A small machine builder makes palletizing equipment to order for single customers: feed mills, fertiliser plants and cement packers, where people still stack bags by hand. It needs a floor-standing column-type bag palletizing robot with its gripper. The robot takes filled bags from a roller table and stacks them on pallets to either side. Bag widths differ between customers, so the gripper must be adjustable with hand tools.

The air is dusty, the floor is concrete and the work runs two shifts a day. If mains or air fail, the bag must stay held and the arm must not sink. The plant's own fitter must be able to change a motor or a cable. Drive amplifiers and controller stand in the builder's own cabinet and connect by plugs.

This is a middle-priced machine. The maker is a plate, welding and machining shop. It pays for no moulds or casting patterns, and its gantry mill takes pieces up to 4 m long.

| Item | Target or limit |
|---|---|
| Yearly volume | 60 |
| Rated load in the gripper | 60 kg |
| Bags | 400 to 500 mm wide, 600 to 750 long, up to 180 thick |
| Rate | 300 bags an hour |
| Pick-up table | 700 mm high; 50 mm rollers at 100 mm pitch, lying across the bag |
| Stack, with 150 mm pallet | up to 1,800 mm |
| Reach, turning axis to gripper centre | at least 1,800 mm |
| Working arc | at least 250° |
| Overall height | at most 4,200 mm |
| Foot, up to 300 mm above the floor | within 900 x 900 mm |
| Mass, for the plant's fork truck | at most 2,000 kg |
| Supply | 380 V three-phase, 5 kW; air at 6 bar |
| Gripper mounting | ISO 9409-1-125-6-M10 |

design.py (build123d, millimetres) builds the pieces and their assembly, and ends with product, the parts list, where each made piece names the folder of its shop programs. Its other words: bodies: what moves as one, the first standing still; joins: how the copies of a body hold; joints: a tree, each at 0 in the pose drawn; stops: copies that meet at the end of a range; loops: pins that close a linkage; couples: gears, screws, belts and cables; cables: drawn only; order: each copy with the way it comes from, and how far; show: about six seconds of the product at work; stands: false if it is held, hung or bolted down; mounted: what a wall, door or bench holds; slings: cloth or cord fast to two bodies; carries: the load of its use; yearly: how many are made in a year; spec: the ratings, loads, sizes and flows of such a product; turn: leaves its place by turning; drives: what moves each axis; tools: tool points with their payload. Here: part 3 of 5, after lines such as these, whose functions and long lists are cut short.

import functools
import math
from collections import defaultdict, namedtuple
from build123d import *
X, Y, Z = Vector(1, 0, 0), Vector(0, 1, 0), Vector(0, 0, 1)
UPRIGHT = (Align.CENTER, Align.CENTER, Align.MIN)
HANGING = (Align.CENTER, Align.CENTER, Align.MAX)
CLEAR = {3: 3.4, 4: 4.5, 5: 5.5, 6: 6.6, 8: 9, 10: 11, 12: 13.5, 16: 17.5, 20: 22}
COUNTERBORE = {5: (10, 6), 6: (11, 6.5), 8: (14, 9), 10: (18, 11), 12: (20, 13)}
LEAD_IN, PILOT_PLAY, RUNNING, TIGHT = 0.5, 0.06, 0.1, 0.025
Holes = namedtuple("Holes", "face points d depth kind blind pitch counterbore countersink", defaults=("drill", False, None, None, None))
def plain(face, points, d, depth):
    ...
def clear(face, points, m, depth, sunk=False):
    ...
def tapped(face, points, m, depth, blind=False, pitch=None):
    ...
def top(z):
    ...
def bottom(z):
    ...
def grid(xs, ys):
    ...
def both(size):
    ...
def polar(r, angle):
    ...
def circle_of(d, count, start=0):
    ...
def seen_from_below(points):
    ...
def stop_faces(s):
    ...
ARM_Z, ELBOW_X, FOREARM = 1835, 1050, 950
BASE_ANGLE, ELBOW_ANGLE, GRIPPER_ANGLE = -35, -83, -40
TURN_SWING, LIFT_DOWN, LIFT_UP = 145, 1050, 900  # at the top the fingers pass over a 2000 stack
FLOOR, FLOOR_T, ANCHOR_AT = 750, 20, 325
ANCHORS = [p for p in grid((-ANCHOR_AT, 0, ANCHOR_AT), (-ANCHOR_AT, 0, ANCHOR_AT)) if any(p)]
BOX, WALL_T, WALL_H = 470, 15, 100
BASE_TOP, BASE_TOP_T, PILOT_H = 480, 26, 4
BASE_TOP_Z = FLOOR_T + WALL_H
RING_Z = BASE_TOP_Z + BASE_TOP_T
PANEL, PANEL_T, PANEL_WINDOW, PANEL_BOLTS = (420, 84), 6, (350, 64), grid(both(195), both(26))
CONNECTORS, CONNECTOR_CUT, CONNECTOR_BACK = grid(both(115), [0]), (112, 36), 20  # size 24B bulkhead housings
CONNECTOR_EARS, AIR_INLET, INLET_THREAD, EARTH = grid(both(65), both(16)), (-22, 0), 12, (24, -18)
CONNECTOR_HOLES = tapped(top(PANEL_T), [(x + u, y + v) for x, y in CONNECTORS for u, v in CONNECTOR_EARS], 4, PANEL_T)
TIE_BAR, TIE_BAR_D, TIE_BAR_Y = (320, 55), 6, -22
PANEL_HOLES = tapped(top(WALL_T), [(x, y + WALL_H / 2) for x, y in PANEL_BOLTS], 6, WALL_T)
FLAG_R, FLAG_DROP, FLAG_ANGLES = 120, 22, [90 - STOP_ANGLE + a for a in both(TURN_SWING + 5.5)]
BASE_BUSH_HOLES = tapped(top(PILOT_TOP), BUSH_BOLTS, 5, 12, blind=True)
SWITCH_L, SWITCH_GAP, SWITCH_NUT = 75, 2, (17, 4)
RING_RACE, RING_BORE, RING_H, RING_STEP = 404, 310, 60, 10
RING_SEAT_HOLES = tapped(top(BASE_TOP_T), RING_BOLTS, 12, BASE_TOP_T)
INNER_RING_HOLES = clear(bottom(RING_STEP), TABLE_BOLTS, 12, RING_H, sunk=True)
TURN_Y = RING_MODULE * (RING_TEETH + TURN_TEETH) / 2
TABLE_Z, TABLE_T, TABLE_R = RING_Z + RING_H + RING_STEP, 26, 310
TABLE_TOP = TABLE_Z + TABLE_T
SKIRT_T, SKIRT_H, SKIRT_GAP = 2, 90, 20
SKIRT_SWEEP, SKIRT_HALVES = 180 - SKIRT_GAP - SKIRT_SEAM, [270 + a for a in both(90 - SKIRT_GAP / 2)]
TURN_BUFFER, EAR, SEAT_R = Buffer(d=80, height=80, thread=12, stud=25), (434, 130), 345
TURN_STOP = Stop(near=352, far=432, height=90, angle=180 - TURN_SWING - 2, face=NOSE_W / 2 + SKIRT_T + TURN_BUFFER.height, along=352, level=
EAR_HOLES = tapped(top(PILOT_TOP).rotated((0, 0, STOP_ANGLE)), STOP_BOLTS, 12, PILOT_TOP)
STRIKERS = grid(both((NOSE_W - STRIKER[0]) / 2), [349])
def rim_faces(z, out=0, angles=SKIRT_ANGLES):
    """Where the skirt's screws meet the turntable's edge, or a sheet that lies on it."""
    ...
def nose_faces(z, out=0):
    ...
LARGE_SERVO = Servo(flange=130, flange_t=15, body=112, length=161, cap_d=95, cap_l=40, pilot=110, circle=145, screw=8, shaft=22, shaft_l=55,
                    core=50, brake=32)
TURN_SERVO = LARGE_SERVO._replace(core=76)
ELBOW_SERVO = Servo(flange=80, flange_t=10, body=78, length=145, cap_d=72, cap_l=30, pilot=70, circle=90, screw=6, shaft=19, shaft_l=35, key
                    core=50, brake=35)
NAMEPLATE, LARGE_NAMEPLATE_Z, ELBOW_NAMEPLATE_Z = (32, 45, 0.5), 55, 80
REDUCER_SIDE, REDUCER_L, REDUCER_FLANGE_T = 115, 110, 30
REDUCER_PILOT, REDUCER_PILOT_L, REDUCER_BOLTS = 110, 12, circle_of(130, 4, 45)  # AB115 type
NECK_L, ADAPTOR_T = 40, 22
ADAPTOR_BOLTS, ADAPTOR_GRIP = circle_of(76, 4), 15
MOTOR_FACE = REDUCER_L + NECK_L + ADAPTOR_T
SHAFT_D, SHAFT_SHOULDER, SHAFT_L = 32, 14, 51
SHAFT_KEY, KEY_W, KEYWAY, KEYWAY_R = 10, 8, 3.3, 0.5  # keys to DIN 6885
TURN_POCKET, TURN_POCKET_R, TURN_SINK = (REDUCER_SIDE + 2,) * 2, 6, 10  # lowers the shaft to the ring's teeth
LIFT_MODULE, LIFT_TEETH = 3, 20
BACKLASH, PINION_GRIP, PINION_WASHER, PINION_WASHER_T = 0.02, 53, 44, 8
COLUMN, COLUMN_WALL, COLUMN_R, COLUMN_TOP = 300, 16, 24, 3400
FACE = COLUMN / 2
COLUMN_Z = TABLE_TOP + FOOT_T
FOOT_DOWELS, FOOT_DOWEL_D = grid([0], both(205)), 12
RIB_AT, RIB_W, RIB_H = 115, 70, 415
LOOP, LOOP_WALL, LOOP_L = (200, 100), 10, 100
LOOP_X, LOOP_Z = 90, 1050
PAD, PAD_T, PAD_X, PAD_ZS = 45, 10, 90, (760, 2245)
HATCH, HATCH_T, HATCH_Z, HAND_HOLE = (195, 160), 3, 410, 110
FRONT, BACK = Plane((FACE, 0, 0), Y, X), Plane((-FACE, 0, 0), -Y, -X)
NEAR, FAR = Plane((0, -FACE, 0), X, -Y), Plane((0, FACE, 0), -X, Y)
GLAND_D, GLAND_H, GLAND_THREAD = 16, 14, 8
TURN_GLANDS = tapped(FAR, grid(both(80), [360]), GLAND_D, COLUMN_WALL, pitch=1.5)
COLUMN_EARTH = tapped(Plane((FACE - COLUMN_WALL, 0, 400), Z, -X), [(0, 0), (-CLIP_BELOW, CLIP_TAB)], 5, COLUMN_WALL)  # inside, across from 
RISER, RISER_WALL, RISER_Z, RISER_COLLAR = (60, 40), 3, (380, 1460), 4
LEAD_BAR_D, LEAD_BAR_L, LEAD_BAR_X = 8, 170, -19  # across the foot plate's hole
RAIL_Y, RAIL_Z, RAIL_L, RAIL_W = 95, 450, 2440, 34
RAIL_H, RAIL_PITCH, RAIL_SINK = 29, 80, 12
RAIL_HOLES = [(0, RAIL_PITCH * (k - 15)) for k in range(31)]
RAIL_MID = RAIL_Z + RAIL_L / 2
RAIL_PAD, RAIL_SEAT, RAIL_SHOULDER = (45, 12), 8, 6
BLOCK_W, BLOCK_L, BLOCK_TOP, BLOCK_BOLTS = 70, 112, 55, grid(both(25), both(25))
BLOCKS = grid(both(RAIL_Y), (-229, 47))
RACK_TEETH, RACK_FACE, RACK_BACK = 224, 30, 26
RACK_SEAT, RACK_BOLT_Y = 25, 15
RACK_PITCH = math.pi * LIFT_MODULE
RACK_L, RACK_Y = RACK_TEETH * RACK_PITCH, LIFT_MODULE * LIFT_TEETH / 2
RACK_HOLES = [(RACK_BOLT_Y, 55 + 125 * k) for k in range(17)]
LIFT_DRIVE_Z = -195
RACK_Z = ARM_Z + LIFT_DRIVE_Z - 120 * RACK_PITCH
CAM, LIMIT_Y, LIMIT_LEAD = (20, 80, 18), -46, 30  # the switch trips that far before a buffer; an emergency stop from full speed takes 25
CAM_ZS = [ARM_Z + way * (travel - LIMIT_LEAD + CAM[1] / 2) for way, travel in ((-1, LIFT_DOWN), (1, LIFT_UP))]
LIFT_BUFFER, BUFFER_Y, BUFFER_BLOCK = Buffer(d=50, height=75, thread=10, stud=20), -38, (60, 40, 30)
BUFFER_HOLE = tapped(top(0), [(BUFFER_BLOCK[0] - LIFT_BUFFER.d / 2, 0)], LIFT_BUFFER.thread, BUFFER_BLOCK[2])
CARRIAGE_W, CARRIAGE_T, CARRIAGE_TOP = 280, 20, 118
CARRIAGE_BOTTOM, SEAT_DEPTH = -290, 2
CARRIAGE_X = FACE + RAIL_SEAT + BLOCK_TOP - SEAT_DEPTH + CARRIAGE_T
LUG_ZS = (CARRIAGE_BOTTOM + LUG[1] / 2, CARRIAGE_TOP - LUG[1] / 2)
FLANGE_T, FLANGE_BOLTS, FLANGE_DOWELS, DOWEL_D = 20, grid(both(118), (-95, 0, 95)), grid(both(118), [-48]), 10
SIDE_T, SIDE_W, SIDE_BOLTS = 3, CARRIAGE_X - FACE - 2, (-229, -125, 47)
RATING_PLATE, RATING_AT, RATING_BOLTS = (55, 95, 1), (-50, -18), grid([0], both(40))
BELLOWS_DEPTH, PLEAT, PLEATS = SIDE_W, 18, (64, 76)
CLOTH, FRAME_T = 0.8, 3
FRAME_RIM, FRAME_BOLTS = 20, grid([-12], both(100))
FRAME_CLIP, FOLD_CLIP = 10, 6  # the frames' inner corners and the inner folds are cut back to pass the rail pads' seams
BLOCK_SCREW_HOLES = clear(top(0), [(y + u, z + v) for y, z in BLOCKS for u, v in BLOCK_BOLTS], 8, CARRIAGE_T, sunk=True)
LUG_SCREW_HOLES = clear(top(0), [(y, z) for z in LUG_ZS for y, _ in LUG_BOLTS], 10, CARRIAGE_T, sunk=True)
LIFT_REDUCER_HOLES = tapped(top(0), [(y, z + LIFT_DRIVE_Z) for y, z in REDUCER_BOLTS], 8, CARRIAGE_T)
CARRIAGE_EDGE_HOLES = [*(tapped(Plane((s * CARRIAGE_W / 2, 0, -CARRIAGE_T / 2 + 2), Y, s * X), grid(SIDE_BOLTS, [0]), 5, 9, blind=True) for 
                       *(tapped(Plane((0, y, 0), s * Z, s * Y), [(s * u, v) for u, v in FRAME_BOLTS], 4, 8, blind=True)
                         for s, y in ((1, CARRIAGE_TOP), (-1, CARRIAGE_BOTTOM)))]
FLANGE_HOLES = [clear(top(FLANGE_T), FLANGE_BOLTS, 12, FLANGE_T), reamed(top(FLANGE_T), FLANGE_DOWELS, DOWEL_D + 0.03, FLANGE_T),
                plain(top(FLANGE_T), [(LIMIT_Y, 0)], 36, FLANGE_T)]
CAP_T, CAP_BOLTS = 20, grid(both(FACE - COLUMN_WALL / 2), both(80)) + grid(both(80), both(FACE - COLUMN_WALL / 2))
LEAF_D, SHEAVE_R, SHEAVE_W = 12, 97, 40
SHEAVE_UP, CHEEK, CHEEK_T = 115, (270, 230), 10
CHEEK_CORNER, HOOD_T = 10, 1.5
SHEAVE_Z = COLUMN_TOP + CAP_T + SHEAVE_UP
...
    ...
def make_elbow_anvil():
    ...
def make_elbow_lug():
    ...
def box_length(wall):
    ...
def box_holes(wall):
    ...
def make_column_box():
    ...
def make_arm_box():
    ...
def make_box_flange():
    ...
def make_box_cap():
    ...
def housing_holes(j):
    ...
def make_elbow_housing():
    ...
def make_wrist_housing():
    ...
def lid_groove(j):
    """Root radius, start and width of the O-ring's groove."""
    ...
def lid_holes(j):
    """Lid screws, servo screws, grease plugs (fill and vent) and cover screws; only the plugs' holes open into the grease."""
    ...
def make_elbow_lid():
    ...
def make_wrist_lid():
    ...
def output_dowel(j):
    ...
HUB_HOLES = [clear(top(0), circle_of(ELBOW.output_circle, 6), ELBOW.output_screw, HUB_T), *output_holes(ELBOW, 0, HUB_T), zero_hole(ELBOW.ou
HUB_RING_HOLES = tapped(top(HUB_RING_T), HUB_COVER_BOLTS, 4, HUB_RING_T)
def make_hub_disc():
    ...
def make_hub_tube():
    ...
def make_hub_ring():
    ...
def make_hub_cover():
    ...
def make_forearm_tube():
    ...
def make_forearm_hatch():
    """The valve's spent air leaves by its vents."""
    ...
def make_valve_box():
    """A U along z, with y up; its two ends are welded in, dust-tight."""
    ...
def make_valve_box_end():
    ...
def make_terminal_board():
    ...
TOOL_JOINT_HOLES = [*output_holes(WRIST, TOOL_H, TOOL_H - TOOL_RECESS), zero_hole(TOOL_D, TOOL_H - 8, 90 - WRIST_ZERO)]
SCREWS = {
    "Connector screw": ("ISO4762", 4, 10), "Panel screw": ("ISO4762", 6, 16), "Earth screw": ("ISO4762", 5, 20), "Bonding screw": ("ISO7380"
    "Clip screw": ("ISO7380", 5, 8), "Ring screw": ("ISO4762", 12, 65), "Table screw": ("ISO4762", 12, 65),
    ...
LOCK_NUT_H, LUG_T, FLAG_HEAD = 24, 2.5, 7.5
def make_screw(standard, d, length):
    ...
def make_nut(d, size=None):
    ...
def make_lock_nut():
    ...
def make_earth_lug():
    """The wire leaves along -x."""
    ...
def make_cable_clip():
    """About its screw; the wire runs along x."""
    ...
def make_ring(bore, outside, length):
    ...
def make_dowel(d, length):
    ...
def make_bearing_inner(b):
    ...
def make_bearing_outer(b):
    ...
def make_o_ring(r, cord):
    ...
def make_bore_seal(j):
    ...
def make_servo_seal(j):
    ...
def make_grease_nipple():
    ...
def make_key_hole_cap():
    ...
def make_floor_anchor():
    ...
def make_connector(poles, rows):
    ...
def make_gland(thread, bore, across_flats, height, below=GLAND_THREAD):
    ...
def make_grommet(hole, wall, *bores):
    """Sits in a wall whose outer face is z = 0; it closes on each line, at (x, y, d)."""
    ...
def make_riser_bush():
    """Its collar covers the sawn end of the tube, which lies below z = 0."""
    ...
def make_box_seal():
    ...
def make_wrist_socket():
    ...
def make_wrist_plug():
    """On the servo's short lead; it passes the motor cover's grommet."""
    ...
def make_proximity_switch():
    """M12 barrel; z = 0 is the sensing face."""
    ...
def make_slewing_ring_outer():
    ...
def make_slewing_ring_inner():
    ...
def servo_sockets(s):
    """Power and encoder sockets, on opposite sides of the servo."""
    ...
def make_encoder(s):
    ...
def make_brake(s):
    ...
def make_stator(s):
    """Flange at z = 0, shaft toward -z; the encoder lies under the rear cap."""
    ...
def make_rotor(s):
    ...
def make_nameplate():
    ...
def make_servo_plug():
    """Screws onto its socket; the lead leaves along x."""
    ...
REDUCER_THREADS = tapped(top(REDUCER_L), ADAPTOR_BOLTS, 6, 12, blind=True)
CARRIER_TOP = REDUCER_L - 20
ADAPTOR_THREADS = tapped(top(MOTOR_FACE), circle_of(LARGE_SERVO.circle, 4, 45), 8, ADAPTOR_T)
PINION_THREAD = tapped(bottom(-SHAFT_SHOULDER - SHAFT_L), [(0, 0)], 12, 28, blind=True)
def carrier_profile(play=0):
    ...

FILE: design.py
def make_reducer_case():
    with BuildPart() as case:
        with BuildSketch() as outline:
            Rectangle(REDUCER_SIDE, REDUCER_SIDE)
            chamfer(outline.vertices(), 8)
        extrude(amount=REDUCER_L)
        with Locations(*[(x, y, REDUCER_L) for x, y in grid(both(REDUCER_SIDE / 2), both(REDUCER_SIDE / 2))]):
            Hole(24, REDUCER_L - REDUCER_FLANGE_T)
        Cylinder((REDUCER_PILOT - PILOT_PLAY / 2) / 2, REDUCER_PILOT_L, align=HANGING)
        revolve(section([(0, -SHAFT_SHOULDER), *carrier_profile(RUNNING / 2), (0, CARRIER_TOP + RUNNING / 2)]), Axis.Z, mode=Mode.SUBTRACT)
        Hole(10 + RUNNING / 2)
        drill(REDUCER_THREADS, clear(top(REDUCER_FLANGE_T), REDUCER_BOLTS, 8, REDUCER_FLANGE_T))
    return case.part


def make_reducer_adaptor():
    with BuildPart() as adaptor:
        with BuildSketch(top(MOTOR_FACE)) as flange:
            Rectangle(LARGE_SERVO.flange, LARGE_SERVO.flange)
            chamfer(flange.vertices(), 8)
        extrude(amount=-ADAPTOR_T)
        with Locations(top(REDUCER_L)):
            Cylinder(46, NECK_L, align=UPRIGHT)
        with Locations(top(MOTOR_FACE)):
            CounterBoreHole(30, LARGE_SERVO.pilot / 2, 5)
        sink = MOTOR_FACE - REDUCER_L - ADAPTOR_GRIP
        drill(ADAPTOR_THREADS, Holes(top(MOTOR_FACE), ADAPTOR_BOLTS, CLEAR[6], sink + ADAPTOR_GRIP, counterbore=(COUNTERBORE[6][0], sink)))
    return adaptor.part


def make_reducer_output():
    end = -SHAFT_SHOULDER - SHAFT_L
    with BuildPart() as output:
        revolve(section([(0, end), (SHAFT_D / 2 - 0.01, end, 1), (SHAFT_D / 2 - 0.01, -SHAFT_SHOULDER), *carrier_profile(), (10.1, CARRIER_TOP), (10.1, 50),
                         (0, 50)]), Axis.Z)
        with Locations((0, 0, end + 4)):
            Box(SHAFT_D / 2 + 2.8, SHAFT_KEY - 0.04, SHAFT_L - 8, align=(Align.MIN, Align.CENTER, Align.MIN))
        drill(PINION_THREAD)
    return output.part


def make_input(s, face, start, stem, hub_from, *holes):
    """A reducer's input: a stem from start, and a keyed hub for the servo whose flange lies at face."""
    hub = s.shaft / 2 + 8
    with BuildPart() as shaft:
        revolve(section([(0, start), (stem, start, 1), (stem, hub_from), (hub, hub_from), (hub, face - 5, 1), (0, face - 5)]), Axis.Z)
        extrude(top(face) * keyed_bore(s.shaft, s.key), amount=-s.shaft_l, mode=Mode.SUBTRACT)
        drill(*holes)
    return shaft.part


def make_reducer_input():
    return make_input(LARGE_SERVO, MOTOR_FACE, 50.1, 10, REDUCER_L + RUNNING)


def cycloid_profile(j, play=0):
    r, waist = j.output / 2 + play, j.output / 2 - 8 + play
    return [(r, 0), (r, 0.3 * j.length + play), (waist, 0.3 * j.length + play), (waist, 0.75 * j.length - play), (r, 0.75 * j.length - play), (r, j.length)]


def cycloid_threads(j):
    return tapped(bottom(0), circle_of(j.output_circle, 6), j.output_screw, 22, blind=True)

def make_cycloid_case(j):
    r, under = (j.bore - PILOT_PLAY) / 2, j.seat - j.flange_t
    with BuildPart() as case:
        revolve(section([(0, 8), (r - 1, 8), (r - 1, under), (j.flange / 2, under), (j.flange / 2, j.seat), (r, j.seat), (r, j.length, 1), (0, j.length)]),
                Axis.Z)
        revolve(section([(0, 0), *cycloid_profile(j, RUNNING / 2), (0, j.length)]), Axis.Z, mode=Mode.SUBTRACT)
        revolve(groove(lid_groove(j)[0], CORD, j.seat + CASE_SEAL - CORD_GROOVE[0] / 2, CORD_GROOVE[0]), Axis.Z, mode=Mode.SUBTRACT)
        drill(Holes(top(j.seat), circle_of(j.circle, 16), CLEAR[j.screw], j.flange_t, countersink=CLEAR[j.screw] + 0.2))
    return case.part


def make_cycloid_output(j):
    """Open in the middle."""
    stem, pilot = j.servo.shaft / 2 + 3 + RUNNING / 2, j.output_pilot / 2
    dowel = plain(bottom(0), seen_from_below(output_dowel(j)), OUTPUT_DOWEL[0] + 0.03, OUTPUT_DOWEL_OUT + 1)
    return make_turned([(stem, 6), (pilot, 6), (pilot, 0, LEAD_IN), *cycloid_profile(j), (stem, j.length)], cycloid_threads(j), dowel)


def motor_face(j):
    return j.height + LID_T - j.recess


def draw_bolt_hole(j):
    m, length = j.servo.tap, motor_face(j) - j.servo.shaft_l - GEAR_FROM
    return Holes(bottom(GEAR_FROM), [(0, 0)], CLEAR[m], length, counterbore=(COUNTERBORE[m][0], length - DRAW_GRIP))


def make_cycloid_input(j):
    return make_input(j.servo, motor_face(j), GEAR_FROM, j.servo.shaft / 2 + 3, j.length + 2, draw_bolt_hole(j))


def rail_outline(play=0):
    half = [(RAIL_W / 2, -play), (RAIL_W / 2, 8), (RAIL_W / 2 - 4, 12), (RAIL_W / 2 - 4, 18), (RAIL_W / 2, 22), (RAIL_W / 2, RAIL_H - 3),
            (RAIL_W / 2 - 3, RAIL_H + play)]
    with BuildSketch(Plane.XZ) as outline:
        Polygon(*[(x + play, z) for x, z in half], *[(-x - play, z) for x, z in half[::-1]], align=None)
    return outline.sketch


def make_rail():
    with BuildPart() as rail:
        extrude(rail_outline(), amount=RAIL_L / 2, both=True)
        drill(Holes(top(RAIL_H), RAIL_HOLES, CLEAR[8], RAIL_H, counterbore=(14, RAIL_SINK)))
    return rail.part


BLOCK_THREADS = tapped(top(BLOCK_TOP), BLOCK_BOLTS, 8, 13, blind=True)


def make_rail_block():
    with BuildPart() as block:
        with Locations((0, 0, 9.5)):
            Box(BLOCK_W, 80, BLOCK_TOP - 9.5, align=UPRIGHT)
            Box(BLOCK_W - 2, BLOCK_L, BLOCK_TOP - 13, align=UPRIGHT)
        extrude(rail_outline(RUNNING / 2), amount=BLOCK_L, both=True, mode=Mode.SUBTRACT)
        drill(BLOCK_THREADS)
    return block.part


def make_rack():
    """The pitch line is the y axis and the teeth point to -x; the rack starts in the middle of a gap."""
    slope, half = math.tan(math.radians(20)), (RACK_PITCH / 2 - BACKLASH * LIFT_MODULE) / 2
    tooth = [(1.25 * LIFT_MODULE, -1), (-LIFT_MODULE, -1), (-LIFT_MODULE, 1), (1.25 * LIFT_MODULE, 1)]
    teeth = [(x, (k + 0.5) * RACK_PITCH + side * (half + x * slope)) for k in range(RACK_TEETH) for x, side in tooth]
    with BuildPart() as rack:
        with BuildSketch():
            Polygon((RACK_BACK, 0), (RACK_BACK, RACK_L), (tooth[0][0], RACK_L), *teeth[::-1], (tooth[0][0], 0), align=None)
        extrude(amount=RACK_FACE)
        drill(clear(top(RACK_FACE), RACK_HOLES, 8, RACK_FACE, sunk=True))
    return rack.part


def make_buffer(b):
    return make_turned([(0, -b.stud), (b.thread / 2, -b.stud, 1), (b.thread / 2, 0), (b.d / 2, 0), (b.d / 2, b.height, 3), (0, b.height)])


ELBOW_PAD_HOLES = Holes(top(ELBOW_PAD[2]), ELBOW_PAD_BOLTS, CLEAR[6], ELBOW_PAD[2], counterbore=(COUNTERBORE[6][0], ELBOW_PAD[2] - ELBOW_PAD_GRIP))


def make_elbow_pad():
    return make_plate(ELBOW_PAD[:2], ELBOW_PAD[2], 3, ELBOW_PAD_HOLES)


def make_chain_anchor():
    with BuildPart() as anchor:
        revolve(section([(0, -24), (8, -24, 1), (8, 20), (0, 20)]), Axis.Z)
        with Locations((0, 0, 20)):
            Box(16, 22, ANCHOR_H - 20, align=UPRIGHT)
        with Locations(Plane((0, 0, ANCHOR_H - 8), X, Y)):
            Cylinder(2.5, 26)
    return anchor.part


def make_bellows(length, pleats):
    with BuildPart() as bellows:
        loft([horseshoe(PLEAT * (k % 2), CLOTH, length * k / pleats / 2, BELLOWS_DEPTH - FOLD_CLIP * (k % 2)) for k in range(2 * pleats + 1)], ruled=True)
    return bellows.part


def make_drag_chain():
    """Links with overlapping side plates, pivot caps and cross bars, between two end brackets whose combs the leads are tied to."""
    headings = [0] * LINKS_UP + [LINK_TURN * k for k in range(1, 8)] + [180] * LINKS_DOWN
    pivots = [Vector(0, 0, CHAIN_END)]
    for heading in headings:
        pivots.append(pivots[-1] + Vector(math.sin(math.radians(heading)), 0, math.cos(math.radians(heading))) * LINK)
    links = [Plane((a + b) / 2, b - a, Y) for a, b in zip(pivots, pivots[1:])]
    ends = [Plane(p - Z * CHAIN_END, X, Z) for p in (pivots[0], pivots[-1])]
    with BuildPart() as chain:
        for side in both(1):
            with BuildSketch(Plane((0, side * (LINK_W - LINK_T) / 2, 0), X, -Y)):
                with Locations(*[Location(((a.X + b.X) / 2, (a.Z + b.Z) / 2), 90 - h) for a, b, h in zip(pivots, pivots[1:], headings)]):
                    SlotCenterToCenter(LINK - 24, LINK_H)
                with Locations(*[(end.origin.X, end.origin.Z) for end in ends]):
                    Rectangle(LINK_H - 8, CHAIN_END + 10, align=(Align.CENTER, Align.MIN))
            extrude(amount=LINK_T / 2, both=True)
        caps = [Plane(p + Y * side * (LINK_W / 2 - LINK_T), X, Y * side) for p in pivots for side in both(1)]
        with Locations(*caps):
            Cylinder(PIVOT_D / 2, 2 * LINK_T + 1, align=UPRIGHT)
            Cylinder(PIVOT_D / 2 - LINK_T, LINK_T + 1, align=UPRIGHT, mode=Mode.SUBTRACT)
        with Locations(*links), Locations(*grid([0], both(LINK_H / 2 - LINK_T))):
            Box(30, LINK_T, LINK_W - LINK_T)
        with Locations(*ends):
            Box(LINK_H - 8, LINK_W + 34, CHAIN_FOOT, align=UPRIGHT)
            Box(*CHAIN_WINDOW, CHAIN_FOOT, align=UPRIGHT, mode=Mode.SUBTRACT)
            with Locations(*CHAIN_BOLTS):
                Hole(CLEAR[5] / 2, CHAIN_FOOT)
            with Locations(*grid(both(CHAIN_WINDOW[0] / 2 + 2), range(-36, 37, 12))):
                Box(LINK_T, 7, 22, align=UPRIGHT)
    return chain.part


def make_pillar(d, across_flats, length):
    with BuildPart() as pillar:
        extrude(hexagon(across_flats), amount=length)
        Cylinder(d / 2, FORE_WALL, align=HANGING)
        with Locations(top(length)):
            Hole(d / 2, 2 * d)
    return pillar.part


VALVE_THREADS = tapped(bottom(0), [(0, 0), *EXHAUSTS], G18[0], 8, pitch=G18[1])


def make_solenoid_valve():
    """Inlet and exhausts lie below, two ports on top, and a coil at each end. The spool stands where it shuts the jaws."""
    with BuildPart() as valve:
        Box(60, *VALVE[1:], align=UPRIGHT)
        with Locations((0, 0, 2)):
            Box(VALVE[0], VALVE[1] - 2, VALVE[2] - 6, align=UPRIGHT)
        with Locations(*[(x, 0, VALVE[2]) for x in VALVE_PORTS]):
            Cylinder(7, 14, align=UPRIGHT)
            Hole(4, 14)
        drill(VALVE_THREADS)
        Hole(4, 16)
        with Locations(EXHAUSTS[1]):
            Hole(2.5, 16)
        with Locations(Plane((0, 0, VALVE[2] / 2), Y, -X)):
            Cylinder(2.5, VALVE_PORTS[1], align=UPRIGHT, mode=Mode.SUBTRACT)
        drill(clear(top(VALVE[2]), VALVE_BOLTS, 3, VALVE[2]))
    return valve.part


def make_check_valve():
    """Screws into the solenoid valve's inlet, so that a dip in the supply doesn't empty the lines."""
    with BuildPart() as valve:
        Cylinder(G18[0] / 2, 6, align=UPRIGHT)
        Cylinder(6.5, CHECK_VALVE_L, align=HANGING)
        extrude(hexagon(13), amount=-8)
        Hole(3)
    return valve.part


def make_silencer():
    return make_turned([(2.5, 6), (G18[0] / 2, 6), (G18[0] / 2, 0), (5.5, 0), (5.5, -8), (4, -20), (2.5, -20)])


def make_swivel_elbow():
    """Its stem is pushed into a tee, and turns with the hose; the hose leaves along x."""
    with BuildPart() as elbow:
        Cylinder(4.02, 12, align=HANGING)
        Cylinder(6, SWIVEL_UP + 7, align=UPRIGHT)
        with Locations(Plane((0, 0, SWIVEL_UP), Y, X)):
            Cylinder(6.5, SWIVEL_L, align=UPRIGHT)
            Cylinder(4, SWIVEL_L, align=UPRIGHT, mode=Mode.SUBTRACT)
        with Locations(top(SWIVEL_UP)):
            Hole(3, SWIVEL_UP + 12)
    return elbow.part


def make_hose_tie():
    span = HOSE_OUTS[1] + 4 - (REED_OUT - 4)
    with BuildPart() as tie:
        with BuildSketch(), Locations((0, HOSE_OUTS[1] + 4 - span / 2)):
            SlotOverall(span + 2, 10, rotation=90)
            SlotOverall(span, 8, rotation=90, mode=Mode.SUBTRACT)
        extrude(amount=2.4, both=True)
    return tie.part


def make_air_tee():
    with BuildPart() as tee:
        Cylinder(7, TOP_PLATE_T + TEE_DROP, align=HANGING)
        Cylinder(6.5, TEE_UP, align=UPRIGHT)
        with Locations(Plane((0, 0, -TOP_PLATE_T - TEE_DROP), X, Y)):
            Cylinder(7.5, 40)
            Hole(4)
        Hole(4, TOP_PLATE_T + TEE_DROP)
    return tee.part


def make_port_elbow(height):
    """Throttles the air on its way out; a lock nut holds its needle."""
    with BuildPart() as elbow:
        Cylinder(G14[0] / 2, 7, align=HANGING)
        extrude(hexagon(15), amount=6)
        Cylinder(7, height, align=UPRIGHT)
        extrude(hexagon(9, height), amount=3)
        Cylinder(4, height + 10, align=UPRIGHT)
        with Locations(Plane((0, 0, 14), Y, X)):
            Cylinder(6.5, 22, align=UPRIGHT)
            Cylinder(4, 22, align=UPRIGHT, mode=Mode.SUBTRACT)
        Hole(3, 14)
    return elbow.part


def make_speed_valve():
    """On the opening port, with a branch for the pilot tube."""
    with BuildPart() as valve:
        add(make_port_elbow(22))
        with Locations(PILOT_BRANCH):
            Cylinder(4, 5.5, align=HANGING)
            Hole(2, 8)
    return valve.part


def make_holding_valve():
    """On the closing port: it keeps the air in the cylinder until the opening line lifts it, so a torn hose doesn't drop the bag at once."""
    with BuildPart() as valve:
        add(make_port_elbow(PILOT_PORT[2] + 6))
        with Locations(Plane(PILOT_PORT, Y, -X)):
            Cylinder(4.5, -PILOT_PORT[0], align=HANGING)
            Hole(2, 8)
    return valve.part


# The cylinder's own frame: z along its axis from the nose to the rear, y up.
PORT_ZS = [x - NOSE_X for x in PORT_XS]
PORTS = [Plane((0, CYLINDER_D / 2 - 1.5, z), Z, Y) for z in PORT_ZS]
CHAMBER_END = CYLINDER_HEAD + STROKE + PISTON_L


def make_cylinder_barrel():
    with BuildPart() as barrel:
        revolve(section([(ROD_D / 2 + RUNNING / 2, 0), (CYLINDER_D / 2, 0, 1), (CYLINDER_D / 2, CYLINDER_L, 2), (0, CYLINDER_L), (0, CHAMBER_END + 8),
                         (12, CHAMBER_END + 8), (12, CHAMBER_END), (BORE / 2, CHAMBER_END),
                         (BORE / 2, CYLINDER_HEAD), (16, CYLINDER_HEAD), (16, CYLINDER_HEAD - 10), (ROD_D / 2 + RUNNING / 2, CYLINDER_HEAD - 10)]), Axis.Z)
        with Locations(*[Plane((s * (CYLINDER_D / 2 - 3), 0, TRUNNION_X - NOSE_X), Z, s * X) for s in both(1)]):
            Cylinder(12, TRUNNION_Z - CYLINDER_D / 2 + 2.8, align=UPRIGHT)
            Cylinder(TRUNNION_D / 2 - 0.025, TRUNNION_Z + TRUNNION_T - CYLINDER_D / 2 + 3, align=UPRIGHT)
        with Locations(*PORTS):
            Cylinder(10, 2, align=UPRIGHT, mode=Mode.SUBTRACT)
            Hole(G14[0] / 2, 9)
        with Locations(PORTS[0]):
            Hole(2.5, CYLINDER_D / 2 - 12)
        with Locations(PORTS[1].shift_origin(PORTS[1].origin - Z * 4)):
            Hole(2.5, CYLINDER_D / 2)
    return barrel.part


CLEVIS_Z, CLEVIS_W = PIN_X - NOSE_X, 32


def make_cylinder_rod():
    """Piston, rod and rod clevis, drawn in: the jaw is shut."""
    piston = CHAMBER_END - PISTON_L
    with BuildPart() as rod:
        revolve(section([(0, CLEVIS_Z + 30), (ROD_D / 2, CLEVIS_Z + 30), (ROD_D / 2, piston), (BORE / 2 - RUNNING / 2, piston),
                         (BORE / 2 - RUNNING / 2, CHAMBER_END), (0, CHAMBER_END)]), Axis.Z)
        with Locations((0, 0, CLEVIS_Z - 15)):
            Box(CLEVIS_W, 28, 57, align=UPRIGHT)
            Box(LEVER_T + 0.4, 28, 45, align=UPRIGHT, mode=Mode.SUBTRACT)
        extrude(hexagon(24, CLEVIS_Z + 42), amount=8)
        with Locations(Plane((0, 0, CLEVIS_Z), Z, X)):
            Hole(PIN_D / 2)
    return rod.part


def make_clevis_pin():
    r, end = PIN_D / 2 - 0.025, CLEVIS_W + 0.1
    return make_turned([(0, -4), (10, -4), (10, 0), (r, 0), (r, end), (6, end), (6, end + 1.35), (r, end + 1.35), (r, end + 5, 1), (0, end + 5)])


def make_e_clip():
    with BuildPart() as clip:
        with BuildSketch():
            Circle(11.5)
            Circle(6, mode=Mode.SUBTRACT)
            Rectangle(12, 10.3, align=(Align.MIN, Align.CENTER), mode=Mode.SUBTRACT)
        extrude(amount=1.3)
    return clip.part


def make_reed_switch():
    """The switch on its band clamp, about the cylinder's axis."""
    with BuildPart() as switch:
        Cylinder(CYLINDER_D / 2 + 0.6, 10)
        with Locations(Plane((*polar(CYLINDER_D / 2, 50), 0), Z, (*polar(1, 50), 0))):
            Box(26, 8, 14)
        Hole(CYLINDER_D / 2)
    return switch.part


def make_slot_nut():
    half = [(3.9, -0.6), (3.9, -2.2), (7.8, -2.2), (7.8, -4.7), (3.9, -8.6)]
    with BuildPart() as nut:
        with BuildSketch(Plane.XZ):
            Polygon(*half[::-1], *[(-x, z) for x, z in half], align=None)
        extrude(amount=10, both=True)
        Hole(3)
    return nut.part


def make_end_cap():
    """Each peg is a cross of thin ribs, which crush to suit the size and pitch of the profile's core holes."""
    with BuildPart() as cap:
        with Locations(*PROFILE_CORES):
            Cylinder(PEG_D / 2, PEG_L, align=HANGING)
        chamfer(cap.edges().group_by(Axis.Z)[0], 2 * LEAD_IN)
        with BuildSketch():
            with Locations(*PROFILE_CORES):
                for angle in both(45):
                    Rectangle(2 * PEG_D, PEG_RIB, rotation=angle)
        extrude(amount=-PEG_L, mode=Mode.INTERSECT)
        with BuildSketch():
            RectangleRounded(*PROFILE, 2)
        extrude(amount=END_CAP_T)
    return cap.part


def make_jaw_key():
    return make_plate((JAW_KEY, KEY_W), JAW_KEY_H, 0)


# ---- where the links stand
def seats(frame, holes, above=0):
    """Where screw heads bear: in a pattern's counterbores, on its face, or on a piece of that thickness above it."""
    sunk = holes.counterbore[1] if holes.counterbore else 0
    return [frame * holes.face.location * Pos(x, y, above - sunk) for x, y in holes.points]


def spot(frame, x=0, y=0, z=0):
    return (frame * Pos(x, y, z)).position


def heading(frame, direction=Z):
    return spot(frame, *direction) - spot(frame)


WORLD, FLIP, TURNED_ROUND = Pos(), Rot(180, 0, 0), Rot(0, 180, 0)
BASE = Rot(0, 0, BASE_ANGLE)
WALLS = [BASE * Rot(0, 0, angle) * Plane((BOX / 2 - WALL_T, 0, FLOOR_T), Y, X).location for angle in (270, 0, 90, 180)]
BASE_TOP_AT, RING_AT, TABLE_AT = BASE * Pos(0, 0, BASE_TOP_Z), BASE * Pos(0, 0, RING_Z), Pos(0, 0, TABLE_Z)
FOOT_AT, CAP_AT = Pos(0, 0, TABLE_TOP), Pos(0, 0, COLUMN_TOP)
PANEL_AT = WALLS[3] * Pos(0, WALL_H / 2, WALL_T)
PANEL_FACE, EARTH_LUG = PANEL_AT * Pos(0, 0, PANEL_T), PANEL_AT * Pos(*EARTH) * FLIP
HOME_SWITCH = BASE * Pos(-FLAG_R, 0, TABLE_Z - PILOT_H - FLAG_DROP - FLAG_HEAD - SWITCH_GAP)
STOP_BLOCK = BASE_TOP_AT * EAR_HOLES.face.location
TURN_BUFFERS = [STOP_BLOCK * face.location for face in stop_faces(TURN_STOP)]
STRIKERS_AT = [TABLE_AT * Pos(x, y) * FLIP for x, y in STRIKERS]
BUSHES = [BASE_TOP_AT * BASE_BUSH_HOLES.face.location, TABLE_AT * TABLE_BUSH_HOLES.face.location]
SKIRTS = [FOOT_AT * Rot(0, 0, angle) for angle in SKIRT_HALVES]
CARRIAGE = Plane((CARRIAGE_X, 0, ARM_Z), Y, X).location
LIMIT_SWITCH = Plane((FACE + CAM[2] + SWITCH_GAP, LIMIT_Y, ARM_Z), Y, -X).location
TURN_DRIVE, LIFT_DRIVE = DRIVES = [Pos(0, TURN_Y, TABLE_TOP - TURN_SINK), CARRIAGE * Pos(0, LIFT_DRIVE_Z)]
TURN_SHAFT, TURN_INPUT = TURN_DRIVE * Rot(0, 0, -90), TURN_DRIVE * Rot(0, 0, 90)
TURN_MOTOR, LIFT_MOTOR = TURN_INPUT * Pos(0, 0, MOTOR_FACE), LIFT_DRIVE * Pos(0, 0, MOTOR_FACE)
RAILS = [FRONT.location * Pos(y, RAIL_MID) * Rot(0, 0, 180 * (y < 0)) for y in both(RAIL_Y)]
RACK = FRONT.location * Pos(RACK_Y, RACK_Z)
BUFFER_BLOCKS = [Pos(FACE, BUFFER_Y, ARM_Z + CARRIAGE_BOTTOM - LIFT_DOWN - LIFT_BUFFER.height),
                 Pos(FACE, BUFFER_Y, ARM_Z + CARRIAGE_TOP + LIFT_UP + LIFT_BUFFER.height) * FLIP,
                 *[Rot(0, 0, angle) * Pos(COLUMN_WALL - FACE, REST_Y, WEIGHT_LOW - REST_GAP - LIFT_BUFFER.height) for angle in (0, 180)]]
RISER_AT = Pos(CHAIN_X, COLUMN_WALL - FACE + RISER[1] / 2, 0)
FRAMES = [Pos(CARRIAGE_X, 0, COLUMN_Z), Pos(CARRIAGE_X, 0, COLUMN_TOP) * FLIP, Pos(CARRIAGE_X, 0, ARM_Z + CARRIAGE_BOTTOM) * FLIP,
          Pos(CARRIAGE_X, 0, ARM_Z + CARRIAGE_TOP)]
SIDES = [Plane((CARRIAGE_X, y, ARM_Z), X, -Y).location for y in (-CARRIAGE_W / 2, CARRIAGE_W / 2 + SIDE_T)]
HEAD_AT, SHEAVE_AT = Plane((SHEAVE_R, 0, COLUMN_TOP + CAP_T), X, -Y).location, Plane((SHEAVE_R, 0, SHEAVE_Z), X, Y).location
WEIGHT = Pos(0, 0, WEIGHT_Z)
LEAF_ENDS = [Pos(2 * SHEAVE_R, 0, ARM_Z + CARRIAGE_TOP), WEIGHT * Pos(0, 0, WEIGHT_H)]
ARM_AT = Pos(ARM_X, 0, ARM_Z)
BOXES = [(NEAR.location * Pos(CHAIN_X, FIXED_BOX_Z), FACE), (ARM_AT * ARM_SIDE.location, ARM / 2)]
ELBOW_AT = Pos(ELBOW_X, 0, ELBOW_Z)
FOREARM_AT = ELBOW_AT * Rot(0, 0, ELBOW_ANGLE)
WRIST_AT = FOREARM_AT * Pos(FOREARM, 0, -WRIST_DROP)
ELBOW_LID, WRIST_LID = ELBOW_AT * Pos(0, 0, ELBOW.height), WRIST_AT * Pos(0, 0, WRIST.height)
ELBOW_MOTOR, WRIST_MOTOR = ELBOW_AT * Pos(0, 0, motor_face(ELBOW)), WRIST_AT * Pos(0, 0, motor_face(WRIST))
ANVIL = ELBOW_AT * Rot(0, 0, 180) * Pos(0, 0, ARM_Z - ARM / 2 - ELBOW_STOP.height - ELBOW_Z)
ELBOW_PADS = [ANVIL * face.location for face in stop_faces(ELBOW_STOP)]
NAMEPLATES = [motor * Plane(side * s.body / 2 + Z * z, Z, side).location
              for motor, s, side, z in ((TURN_MOTOR, TURN_SERVO, Y, LARGE_NAMEPLATE_Z), (LIFT_MOTOR, LARGE_SERVO, -X, LARGE_NAMEPLATE_Z),
                                        (ELBOW_MOTOR, ELBOW_SERVO, -Y, ELBOW_NAMEPLATE_Z))]
DECK = FOREARM_AT * FORE_TOP.location
VALVE_BOX_AT = DECK * Plane((VALVE_BOX_X, 0, 0), Y, X).location
TOOL = WRIST_AT * Pos(0, 0, -TOOL_H) * Rot(0, 0, GRIPPER_ANGLE - ELBOW_ANGLE)
SWIVELS = [TOOL * Pos(x, y, TEE_UP) * Rot(0, 0, ELBOW_ANGLE - GRIPPER_ANGLE) for x, y in TEES]
PROFILES = [TOOL * Plane((x, 0, PROFILE_TOP - PROFILE[1] / 2), X, -Y).location for x in both(PROFILE_X)]
JAWS = [TOOL * Rot(0, 0, angle) * Plane((0, -JAW_Y, JAW_Z), -Y, -X).location for angle in (0, 180)]
JAW_ENDS = [jaw * end for jaw in JAWS for end in (WORLD, TURNED_ROUND)]
CROSSES = [jaw * Plane(((CROSS_FROM + CROSS_TO) / 2, JAW_DROP, 0), X, -Y).location for jaw in JAWS]
CYLINDERS = [jaw * Plane((NOSE_X, PIN_Y, 0), -Z, X).location for jaw in JAWS]
PORT_VALVES = [cylinder * port.location * Rot(0, 0, angle) for cylinder, side in zip(CYLINDERS, both(1)) for port, angle in zip(PORTS, (180, 180 + 45 * side))]
REED_SWITCHES = [cylinder * Pos(0, 0, CHAMBER_END - PISTON_L / 2) * Rot(0, 0, angle) for cylinder, angle in zip(CYLINDERS, (80, 0))]
PLUGS = [motor * socket.location * Rot(0, 0, angle)
         for motor, servo, angles in ((TURN_MOTOR, LARGE_SERVO, (90, -90)), (LIFT_MOTOR, LARGE_SERVO, (90, 180)), (ELBOW_MOTOR, ELBOW_SERVO, (150, -150)))
         for socket, angle in zip(servo_sockets(servo), angles)]
BONDS = [seats(WORLD, COLUMN_EARTH)[0], seats(ARM_AT, ARM_EARTH)[0], seats(FOREARM_AT, FORE_EARTH)[0] * Rot(0, 0, 90)]
CLIPS = [seats(WORLD, COLUMN_EARTH)[1], seats(ARM_AT, ARM_EARTH)[1]]
GLANDS = seats(WORLD, TURN_GLANDS) + seats(ARM_AT, LIFT_GLANDS) + seats(ARM_AT, ELBOW_GLANDS) + seats(FOREARM_AT, LOOP_GLANDS)
CONDUIT_ENDS = seats(ARM_AT, ARM_CONDUIT) + seats(FOREARM_AT, FORE_CONDUIT)


def screws(name, places):
    return [place * make_screw(*SCREWS[name]) for place in places]


def copies(piece, places):
    return [place * piece for place in places]


if __name__ == "__main__":
    reducer_case, reducer_adaptor, reducer_input, reducer_output = make_reducer_case(), make_reducer_adaptor(), make_reducer_input(), make_reducer_output()
    assembly = Compound(children=[
        FRAMES[0] * Pos(0, 0, FRAME_T) * make_bellows(ARM_Z + CARRIAGE_BOTTOM - COLUMN_Z - 2 * FRAME_T, PLEATS[0]),  # Lower bellows-1
        FRAMES[3] * Pos(0, 0, FRAME_T) * make_bellows(COLUMN_TOP - ARM_Z - CARRIAGE_TOP - 2 * FRAME_T, PLEATS[1]),  # Upper bellows-1
        Pos(CHAIN_X, CHAIN_Y, FIXED_BOX_Z + CHAIN_BOX[1] / 2) * make_drag_chain(),  # Drag chain-1

        BASE * make_floor_plate(),  # Floor plate-1
        *copies(make_floor_anchor(), [BASE * Pos(x, y, FLOOR_T) for x, y in ANCHORS]),  # Floor anchor
        *copies(make_base_wall(), WALLS[:3]),  # Base wall
        WALLS[3] * make_connector_wall(),  # Connector wall-1
        BASE_TOP_AT * make_base_top(),  # Base top-1
        PANEL_AT * make_connector_panel(),  # Connector panel-1
        *screws("Panel screw", seats(WALLS[3], PANEL_HOLES, PANEL_T)),  # Panel screw
        PANEL_FACE * Pos(*CONNECTORS[0]) * make_connector(24, 2),  # Power connector-1
        PANEL_FACE * Pos(*CONNECTORS[1]) * make_connector(46, 4),  # Signal connector-1
        *screws("Connector screw", seats(PANEL_AT, CONNECTOR_HOLES, 5)),  # Connector screw
        PANEL_FACE * Pos(*AIR_INLET) * make_gland(16, 8, 19, 18, INLET_THREAD),  # Air inlet-1
        *copies(make_earth_lug(), [EARTH_LUG, *BONDS]),  # Earth lug
        *screws("Bonding screw", [bond * Pos(0, 0, LUG_T) for bond in BONDS]),  # Bonding screw
        *screws("Earth screw", [EARTH_LUG * Pos(0, 0, LUG_T)]),  # Earth screw
        *copies(make_cable_clip(), CLIPS),  # Cable clip
        *screws("Clip screw", [clip * Pos(0, 0, LUG_T) for clip in CLIPS]),  # Clip screw
        PANEL_AT * Pos(0, TIE_BAR_Y) * Rot(-90, 0, 0) * make_tie_bar(),  # Tie bar-1
        PANEL_FACE * Pos(*EARTH) * make_nut(5),  # Earth nut-1
        *copies(make_proximity_switch(), [HOME_SWITCH, LIMIT_SWITCH]),  # Proximity switch
        *copies(make_nut(12, SWITCH_NUT), [BASE_TOP_AT * Pos(-FLAG_R, 0) * FLIP, CARRIAGE * Pos(LIMIT_Y, 0)]),  # Switch nut
        *screws("Flag bolt", seats(TABLE_AT, FLAG_HOLES, FLAG_DROP)),  # Flag bolt
        *copies(make_nut(12), seats(TABLE_AT, FLAG_HOLES)),  # Flag nut
        STOP_BLOCK * make_stop_block(),  # Stop block-1
        *screws("Stop screw", seats(STOP_BLOCK, STOP_BLOCK_HOLES)),  # Stop screw
        *copies(make_buffer(TURN_BUFFER), TURN_BUFFERS),  # Turn buffer
        *copies(make_striker(), STRIKERS_AT),  # Striker
        *screws("Striker screw", [seat for striker in STRIKERS_AT for seat in seats(striker, STRIKER_HOLES)]),  # Striker screw
        *copies(make_cable_bush(), BUSHES),  # Cable bush
        *screws("Bush screw", [seat for bush in BUSHES for seat in seats(bush, BUSH_HOLES)]),  # Bush screw
        RING_AT * make_slewing_ring_outer(),  # Slewing ring outer-1

        Pos(0, 0, RING_Z) * make_slewing_ring_inner(),  # Slewing ring inner-1
        *screws("Ring screw", seats(BASE_TOP_AT, RING_SEAT_HOLES, RING_H - COUNTERBORE[12][1])),  # Ring screw

        TABLE_AT * make_turntable(),  # Turntable-1
        *screws("Table screw", seats(Pos(0, 0, RING_Z), INNER_RING_HOLES)),  # Table screw
        *copies(make_skirt(), SKIRTS),  # Skirt
        *copies(make_skirt_floor(), [skirt * Pos(0, 0, SKIRT_T - SKIRT_H) for skirt in SKIRTS]),  # Skirt floor
        FOOT_AT * make_pinion_guard(),  # Pinion guard-1
        FOOT_AT * Pos(0, 0, SKIRT_T - SKIRT_H) * make_guard_floor(),  # Guard floor-1
        *screws("Skirt screw", [face.location
                                for face in rim_faces(TABLE_Z + TABLE_T / 2, SKIRT_T) + nose_faces(TABLE_Z + TABLE_T / 2, SKIRT_T)]),  # Skirt screw
        *copies(make_dowel(FOOT_DOWEL_D, 36), [FOOT_AT * Pos(x, y, -20) for x, y in FOOT_DOWELS]),  # Foot dowel

        FOOT_AT * make_foot_plate(),  # Foot plate-1
        *screws("Foot screw", seats(FOOT_AT, FOOT_HOLES[0])),  # Foot screw
        *copies(make_grease_nipple(), seats(FOOT_AT, RACE_NIPPLE_HOLES) + seats(TABLE_AT, TEETH_NIPPLE_HOLE)),  # Grease nipple
        *copies(make_key_hole_cap(), seats(FOOT_AT, FOOT_KEY_HOLES)),  # Key hole cap
        Plane((LEAD_BAR_X, 0, COLUMN_Z + LEAD_BAR_D / 2), X, Y).location * make_lead_bar(),  # Lead bar-1
        WORLD * make_column_tube(),  # Column tube-1
        *copies(make_foot_rib(), [Plane(out * FACE + out.cross(Z) * at + Z * COLUMN_Z, out, out.cross(Z)).location for out in (-Y, -X, Y)
                                  for at in both(RIB_AT)]),  # Foot rib
        *copies(make_fork_loop(), [Plane((x, y, LOOP_Z), Y, X).location for y in both(FACE + LOOP[0] / 2) for x in both(LOOP_X)]),  # Fork loop
        *copies(make_switch_pad(), [NEAR.location * Pos(PAD_X, z) for z in PAD_ZS]),  # Switch pad
        *copies(make_rail_pad(), RAILS),  # Rail pad
        RACK * make_rack_pad(),  # Rack pad-1
        *copies(make_limit_cam(), [FRONT.location * Pos(LIMIT_Y, z) for z in CAM_ZS]),  # Limit cam
        *copies(make_buffer_block(), BUFFER_BLOCKS),  # Buffer block
        *copies(make_buffer(LIFT_BUFFER), [seats(block, BUFFER_HOLE)[0] for block in BUFFER_BLOCKS]),  # Buffer
        RISER_AT * Pos(0, 0, RISER_Z[0]) * make_cable_riser(),  # Cable riser-1
        *copies(make_riser_bush(), [RISER_AT * Pos(0, 0, z) * end for z, end in zip(RISER_Z, (FLIP, WORLD))]),  # Riser bush
        *copies(make_hatch(), [face.location for face in HATCHES]),  # Hatch
        *screws("Hatch screw", [seat for holes in HATCH_HOLES for seat in seats(WORLD, holes, HATCH_T)]),  # Hatch screw
        *copies(make_rail(), [rail * Pos(0, 0, RAIL_SEAT) for rail in RAILS]),  # Rail
        *screws("Rail screw", [seat for rail in RAILS for seat in seats(rail, RAIL_PAD_HOLES, RAIL_H - RAIL_SINK)]),  # Rail screw
        RACK * Pos(0, 0, RACK_SEAT) * make_rack(),  # Rack-1
        *screws("Rack screw", seats(RACK, RACK_PAD_HOLES, RACK_FACE - COUNTERBORE[8][1])),  # Rack screw

        *screws("Reducer screw", seats(TABLE_AT, TURN_REDUCER_HOLES, REDUCER_FLANGE_T) + seats(CARRIAGE, LIFT_REDUCER_HOLES, REDUCER_FLANGE_T)),  # Reducer screw
        TURN_DRIVE * reducer_adaptor,  # Turn motor adaptor-1
        LIFT_DRIVE * reducer_adaptor,  # Lift motor adaptor-1
        *screws("Adaptor screw", [seat for drive in DRIVES for seat in seats(drive, REDUCER_THREADS, ADAPTOR_GRIP)]),  # Adaptor screw
        *screws("Large servo screw", [seat for drive in DRIVES for seat in seats(drive, ADAPTOR_THREADS, LARGE_SERVO.flange_t)]),  # Large servo screw
        *copies(make_pinion_washer(), [drive * Pos(0, 0, -SHAFT_SHOULDER - PINION_GRIP) * FLIP for drive in DRIVES]),  # Pinion washer
        *screws("Pinion screw", [drive * Pos(0, 0, -SHAFT_SHOULDER - PINION_GRIP - PINION_WASHER_T) * FLIP for drive in DRIVES]),  # Pinion screw
        TURN_DRIVE * reducer_case,  # Turn reducer case-1
        TURN_SHAFT * reducer_output,  # Turn reducer output-1
        TURN_INPUT * reducer_input,  # Turn reducer input-1
        TURN_SHAFT * Pos(0, 0, -SHAFT_SHOULDER) * make_turn_pinion(),  # Turn pinion-1
        TURN_MOTOR * make_stator(TURN_SERVO),  # Turn stator-1
        TURN_MOTOR * make_rotor(TURN_SERVO),  # Turn rotor-1
        TURN_MOTOR * make_brake(TURN_SERVO),  # Turn brake-1
        TURN_MOTOR * make_encoder(TURN_SERVO),  # Turn encoder-1
        NAMEPLATES[0] * make_nameplate(),  # Turn nameplate-1
        LIFT_DRIVE * reducer_case,  # Lift reducer case-1
        LIFT_DRIVE * reducer_output,  # Lift reducer output-1
        LIFT_DRIVE * reducer_input,  # Lift reducer input-1
        LIFT_DRIVE * Pos(0, 0, -SHAFT_SHOULDER) * make_lift_pinion(),  # Lift pinion-1
        LIFT_MOTOR * make_stator(LARGE_SERVO),  # Lift stator-1
        LIFT_MOTOR * make_rotor(LARGE_SERVO),  # Lift rotor-1
        LIFT_MOTOR * make_brake(LARGE_SERVO),  # Lift brake-1
        LIFT_MOTOR * make_encoder(LARGE_SERVO),  # Lift encoder-1
        NAMEPLATES[1] * make_nameplate(),  # Lift nameplate-1
        *copies(make_servo_plug(), PLUGS),  # Servo plug

        CAP_AT * make_head_cap(),  # Head cap-1
        *screws("Cap screw", seats(CAP_AT, CAP_HOLES[0])),  # Cap screw
        *copies(make_sheave_cheek(), [HEAD_AT * Pos(0, 0, z) for z in (CHEEK_GAP / 2, -CHEEK_GAP / 2 - CHEEK_T)]),  # Sheave cheek
        SHEAVE_AT * make_sheave(),  # Sheave-1
        *copies(make_bearing_inner(SHEAVE_BEARING), [SHEAVE_AT * side * Pos(0, 0, SPACER_L / 2) for side in (WORLD, FLIP)]),  # Sheave bearing inner
        *copies(make_bearing_outer(SHEAVE_BEARING), [SHEAVE_AT * side * Pos(0, 0, SPACER_L / 2) for side in (WORLD, FLIP)]),  # Sheave bearing outer
        *copies(make_sheave_spacer(), [SHEAVE_AT * Pos(0, 0, z) for z in (-SPACER_L / 2, -SHEAVE_W / 2 - SPACER_L, SHEAVE_W / 2)]),  # Sheave spacer
        *copies(make_ring(*SHIM), [SHEAVE_AT * Pos(0, 0, z) for z in (-CHEEK_GAP / 2, CHEEK_GAP / 2 - SHIM[2])]),  # Sheave shim
        SHEAVE_AT * Pos(0, 0, -CHEEK_GAP / 2 - CHEEK_T) * make_sheave_axle(),  # Sheave axle-1
        HEAD_AT * make_head_hood(),  # Head hood-1
        *screws("Hood screw", [HEAD_AT * face.location * Pos(x, y) for face in hood_faces(HOOD_T) for x, y in HOOD_BOLTS]),  # Hood screw
        *copies(make_weight_slab(), [WEIGHT * Pos(0, 0, k * SLAB[2] + GUIDE_T * (k > 0)) for k in range(SLABS)]),  # Weight slab
        *copies(make_weight_guide(), [WEIGHT * Pos(0, 0, z) for z in (SLAB[2], SLABS * SLAB[2] + GUIDE_T)]),  # Weight guide
        WEIGHT * Pos(0, 0, WEIGHT_H - WEIGHT_TOP_T) * make_weight_top(),  # Weight top-1
        *copies(make_turned([(0, 0), (10, 0), (10, -TIE_ROD_L, 0.6), (0, -TIE_ROD_L)]),
                [WEIGHT * Pos(x, y, (WEIGHT_H + TIE_ROD_L) / 2) for x, y in TIE_RODS]),  # Tie rod
        *copies(make_ring(21, 37, 3), (nutted := [WEIGHT * end * Pos(x, y) for end in (FLIP, Pos(0, 0, WEIGHT_H))
            for x, y in TIE_RODS] + [SHEAVE_AT * Pos(0, 0, CHEEK_GAP / 2 + CHEEK_T)])),  # Large washer
        *copies(make_lock_nut(), [place * Pos(0, 0, 3) for place in nutted]),  # Lock nut
        *copies(make_chain_anchor(), LEAF_ENDS),  # Chain anchor
        *copies(make_nut(16), LEAF_ENDS),  # Anchor nut

        *copies(make_rail_block(), [FRONT.location * Pos(y, ARM_Z + z, RAIL_SEAT) for y, z in BLOCKS]),  # Rail block
        CARRIAGE * make_carriage_plate(),  # Carriage plate-1
        *screws("Block screw", seats(CARRIAGE, BLOCK_SCREW_HOLES)),  # Block screw
        *copies(make_carriage_lug(), [CARRIAGE * Pos(0, z, -CARRIAGE_T) for z in LUG_ZS]),  # Carriage lug
        *screws("Lug screw", seats(CARRIAGE, LUG_SCREW_HOLES)),  # Lug screw
        *copies(make_side_cover(), SIDES),  # Side cover
        *screws("Side screw", [seat for holes in CARRIAGE_EDGE_HOLES[:2] for seat in seats(CARRIAGE, holes, SIDE_T)]),  # Side screw
        SIDES[0] * Pos(*RATING_AT, SIDE_T) * make_rating_plate(),  # Rating plate-1
        *screws("Rating screw", seats(SIDES[0], RATING_HOLES, RATING_PLATE[2])),  # Rating screw
        *copies(make_bellows_frame(), FRAMES),  # Bellows frame
        *screws("Frame screw", [frame * Pos(x, y, FRAME_T) for frame in FRAMES for x, y in FRAME_BOLTS]),  # Frame screw
        *copies(make_dowel(DOWEL_D, 30), [CARRIAGE * Pos(x, y, -18) for x, y in FLANGE_DOWELS] + [TOOL * Pos(x, y, -10) for x, y in TOOL_DOWEL]),  # Dowel

        CARRIAGE * make_arm_flange(),  # Arm flange-1
        *screws("Flange screw", seats(CARRIAGE, FLANGE_HOLES[0])),  # Flange screw
        ARM_AT * make_arm_tube(),  # Arm tube-1
        ANVIL * make_elbow_anvil(),  # Elbow anvil-1
        *copies(make_elbow_pad(), ELBOW_PADS),  # Elbow pad
        *screws("Pad screw", [seat for pad in ELBOW_PADS for seat in seats(pad, ELBOW_PAD_HOLES)]),  # Pad screw
        *copies(make_arm_rib(), [ARM_AT * Plane((0, y, side * ARM / 2), X, -side * Y).location for side in (1, -1) for y in both(ARM_RIB_Y)]),  # Arm rib
        ARM_AT * ARM_FAR.location * make_arm_hatch(),  # Arm hatch-1
        *screws("Arm hatch screw", seats(ARM_AT, ARM_HATCH_HOLES, HATCH_T)),  # Arm hatch screw
        *copies(make_grommet(GROMMET_HOLE, BOX_FLANGE_T, (0, 0, GROMMET_HOLE - 4)), [box * Pos(0, 0, BOX_FLANGE_T) for box, _ in BOXES]),  # Flange grommet
        *copies(make_box_flange(), [box for box, _ in BOXES]),  # Box flange
        BOXES[0][0] * Pos(0, 0, BOX_FLANGE_T) * make_column_box(),  # Column box-1
        BOXES[1][0] * Pos(0, 0, BOX_FLANGE_T) * make_arm_box(),  # Arm box-1
        *copies(make_box_cap(), [box * Pos(0, 0, BOX_FLANGE_T + box_length(wall)) for box, wall in BOXES]),  # Box cap
        *screws("Box screw", [box * Pos(x, y, BOX_FLANGE_T) for box, _ in BOXES for x, y in BOX_BOLTS]),  # Box screw
        *screws("Chain screw", [seat for box, wall in BOXES for seat in seats(box * Pos(0, 0, BOX_FLANGE_T), box_holes(wall), CHAIN_FOOT)]),  # Chain screw
        *copies(make_gland(GLAND_D, 10, 20, GLAND_H), GLANDS),  # Cable gland
        *copies(make_gland(32, 26, 40, CONDUIT_FITTING_H), CONDUIT_ENDS),  # Conduit fitting

        ELBOW_AT * make_elbow_housing(),  # Elbow housing-1
        ELBOW_AT * make_cycloid_case(ELBOW),  # Elbow reducer case-1
        FOREARM_AT * make_cycloid_output(ELBOW),  # Elbow reducer output-1
        ELBOW_AT * make_cycloid_input(ELBOW),  # Elbow reducer input-1
        *screws("Elbow case screw", seats(ELBOW_AT, housing_holes(ELBOW)[0], ELBOW.flange_t)),  # Elbow case screw
        ELBOW_LID * make_elbow_lid(),  # Elbow lid-1
        *copies(make_bore_seal(ELBOW), [ELBOW_AT * Pos(0, 0, ELBOW.seat + CASE_SEAL), ELBOW_LID * Pos(0, 0, -LID_SPIGOT / 2)]),  # Elbow O-ring
        ELBOW_MOTOR * Pos(0, 0, FACE_CORD / 2 - FACE_GROOVE[1]) * make_servo_seal(ELBOW),  # Elbow servo seal-1
        *screws("Lid screw", seats(ELBOW_LID, lid_holes(ELBOW)[0]) + seats(WRIST_LID, lid_holes(WRIST)[0])),  # Lid screw
        *copies(make_screw("ISO4026", 8, 8), seats(ELBOW_LID, lid_holes(ELBOW)[2]) + seats(WRIST_LID, lid_holes(WRIST)[2])
                + seats(FOREARM_AT, HUB_HOLES[2]) + seats(TOOL, TOOL_JOINT_HOLES[1])),  # Grease plug
        ELBOW_MOTOR * make_stator(ELBOW_SERVO),  # Elbow stator-1
        ELBOW_MOTOR * make_rotor(ELBOW_SERVO),  # Elbow rotor-1
        ELBOW_MOTOR * make_encoder(ELBOW_SERVO),  # Elbow encoder-1
        ELBOW_MOTOR * make_brake(ELBOW_SERVO),  # Elbow brake-1
        NAMEPLATES[2] * make_nameplate(),  # Elbow nameplate-1
        *screws("Elbow draw bolt", seats(ELBOW_AT, draw_bolt_hole(ELBOW))),  # Elbow draw bolt
        *screws("Elbow servo screw", seats(ELBOW_LID, lid_holes(ELBOW)[1], ELBOW_SERVO.flange_t)),  # Elbow servo screw

        FOREARM_AT * make_hub_disc(),  # Hub disc-1
        FOREARM_AT * Pos(0, 0, FACE_CORD / 2 - FACE_GROOVE[1]) * make_o_ring(ELBOW.output_seal, FACE_CORD),  # Elbow output seal-1
        *copies(make_dowel(*OUTPUT_DOWEL), [face * Pos(*output_dowel(j)[0], OUTPUT_DOWEL_OUT - OUTPUT_DOWEL[1])
                                            for j, face in ((ELBOW, FOREARM_AT), (WRIST, TOOL * Pos(0, 0, TOOL_H)))]),  # Output dowel
        *screws("Hub screw", seats(FOREARM_AT, cycloid_threads(ELBOW), HUB_T)),  # Hub screw
        FOREARM_AT * Pos(0, 0, -HUB_T - FORE) * make_hub_tube(),  # Hub tube-1
        FOREARM_AT * FORE_UNDER.location * make_hub_ring(),  # Hub ring-1
        FOREARM_AT * FORE_UNDER.location * Pos(0, 0, HUB_RING_T) * make_hub_cover(),  # Hub cover-1
        *screws("Hub cover screw", seats(FOREARM_AT * FORE_UNDER.location, HUB_RING_HOLES, HUB_COVER_T)),  # Hub cover screw
        FOREARM_AT * make_forearm_tube(),  # Forearm tube-1
        DECK * Pos(ELBOW_STOP.along, 0) * make_elbow_lug(),  # Elbow lug-1
        *copies(make_forearm_hatch(), [FOREARM_AT * FORE_UNDER.location * Pos(x, y) for x, y in FORE_WINDOWS]),  # Forearm hatch
        *screws("Forearm hatch screw", seats(FOREARM_AT, FORE_HATCH_HOLES, FORE_HATCH_T)),  # Forearm hatch screw
        *copies(make_wrist_socket(), seats(FOREARM_AT, WRIST_SOCKETS)),  # Wrist socket
        *copies(make_wrist_plug(), seats(FOREARM_AT, WRIST_SOCKETS)),  # Wrist plug
        DECK * Pos(*VALVE_AT) * make_solenoid_valve(),  # Solenoid valve-1
        DECK * Pos(*VALVE_AT) * make_check_valve(),  # Check valve-1
        *copies(make_silencer(), [DECK * Pos(*VALVE_AT) * Pos(x, y) for x, y in EXHAUSTS]),  # Silencer
        *screws("Valve screw", seats(FOREARM_AT, VALVE_HOLES, VALVE[2])),  # Valve screw
        *copies(make_pillar(3, 5.5, BOARD_LIFT), seats(FOREARM_AT, BOARD_HOLES)),  # Board pillar
        DECK * Pos(*BOARD_AT, BOARD_LIFT) * make_terminal_board(),  # Terminal board-1
        *screws("Board screw", seats(FOREARM_AT, BOARD_HOLES, BOARD_LIFT + BOARD_T)),  # Board screw
        *copies(make_pillar(4, 7, VALVE_BOX[2] - VALVE_BOX_T), seats(FOREARM_AT, PILLAR_HOLES)),  # Box pillar
        VALVE_BOX_AT * make_valve_box(),  # Valve box-1
        *copies(make_valve_box_end(), [VALVE_BOX_AT * end * Pos(0, 0, -VALVE_BOX[0] / 2) for end in (WORLD, TURNED_ROUND)]),  # Valve box end
        DECK * Pos(VALVE_BOX_X, 0) * make_box_seal(),  # Box seal-1
        *copies(make_grommet(PORT_HOLE, VALVE_BOX_T, (0, 0, 8)), [DECK * Pos(x, y, VALVE_BOX[2]) for x, y in VALVE_BOX_PORTS[:2]]),  # Box grommet
        DECK * Pos(*VALVE_BOX_PORTS[2], VALVE_BOX[2]) * make_grommet(PORT_HOLE, VALVE_BOX_T, *REED_BORES),  # Reed grommet-1
        DECK * Pos(*SIGNAL_HOLE) * make_grommet(DECK_HOLE, FORE_WALL, *SIGNAL_BORES),  # Forearm grommet-1
        *screws("Valve box screw", seats(FOREARM_AT, PILLAR_HOLES, VALVE_BOX[2])),  # Valve box screw

        WRIST_AT * make_wrist_housing(),  # Wrist housing-1
        WRIST_AT * make_cycloid_case(WRIST),  # Wrist reducer case-1
        TOOL * Pos(0, 0, TOOL_H) * make_cycloid_output(WRIST),  # Wrist reducer output-1
        WRIST_AT * make_cycloid_input(WRIST),  # Wrist reducer input-1
        *screws("Wrist case screw", seats(WRIST_AT, housing_holes(WRIST)[0], WRIST.flange_t)),  # Wrist case screw
        WRIST_LID * make_wrist_lid(),  # Wrist lid-1
        *copies(make_bore_seal(WRIST), [WRIST_AT * Pos(0, 0, WRIST.seat + CASE_SEAL), WRIST_LID * Pos(0, 0, -LID_SPIGOT / 2)]),  # Wrist O-ring
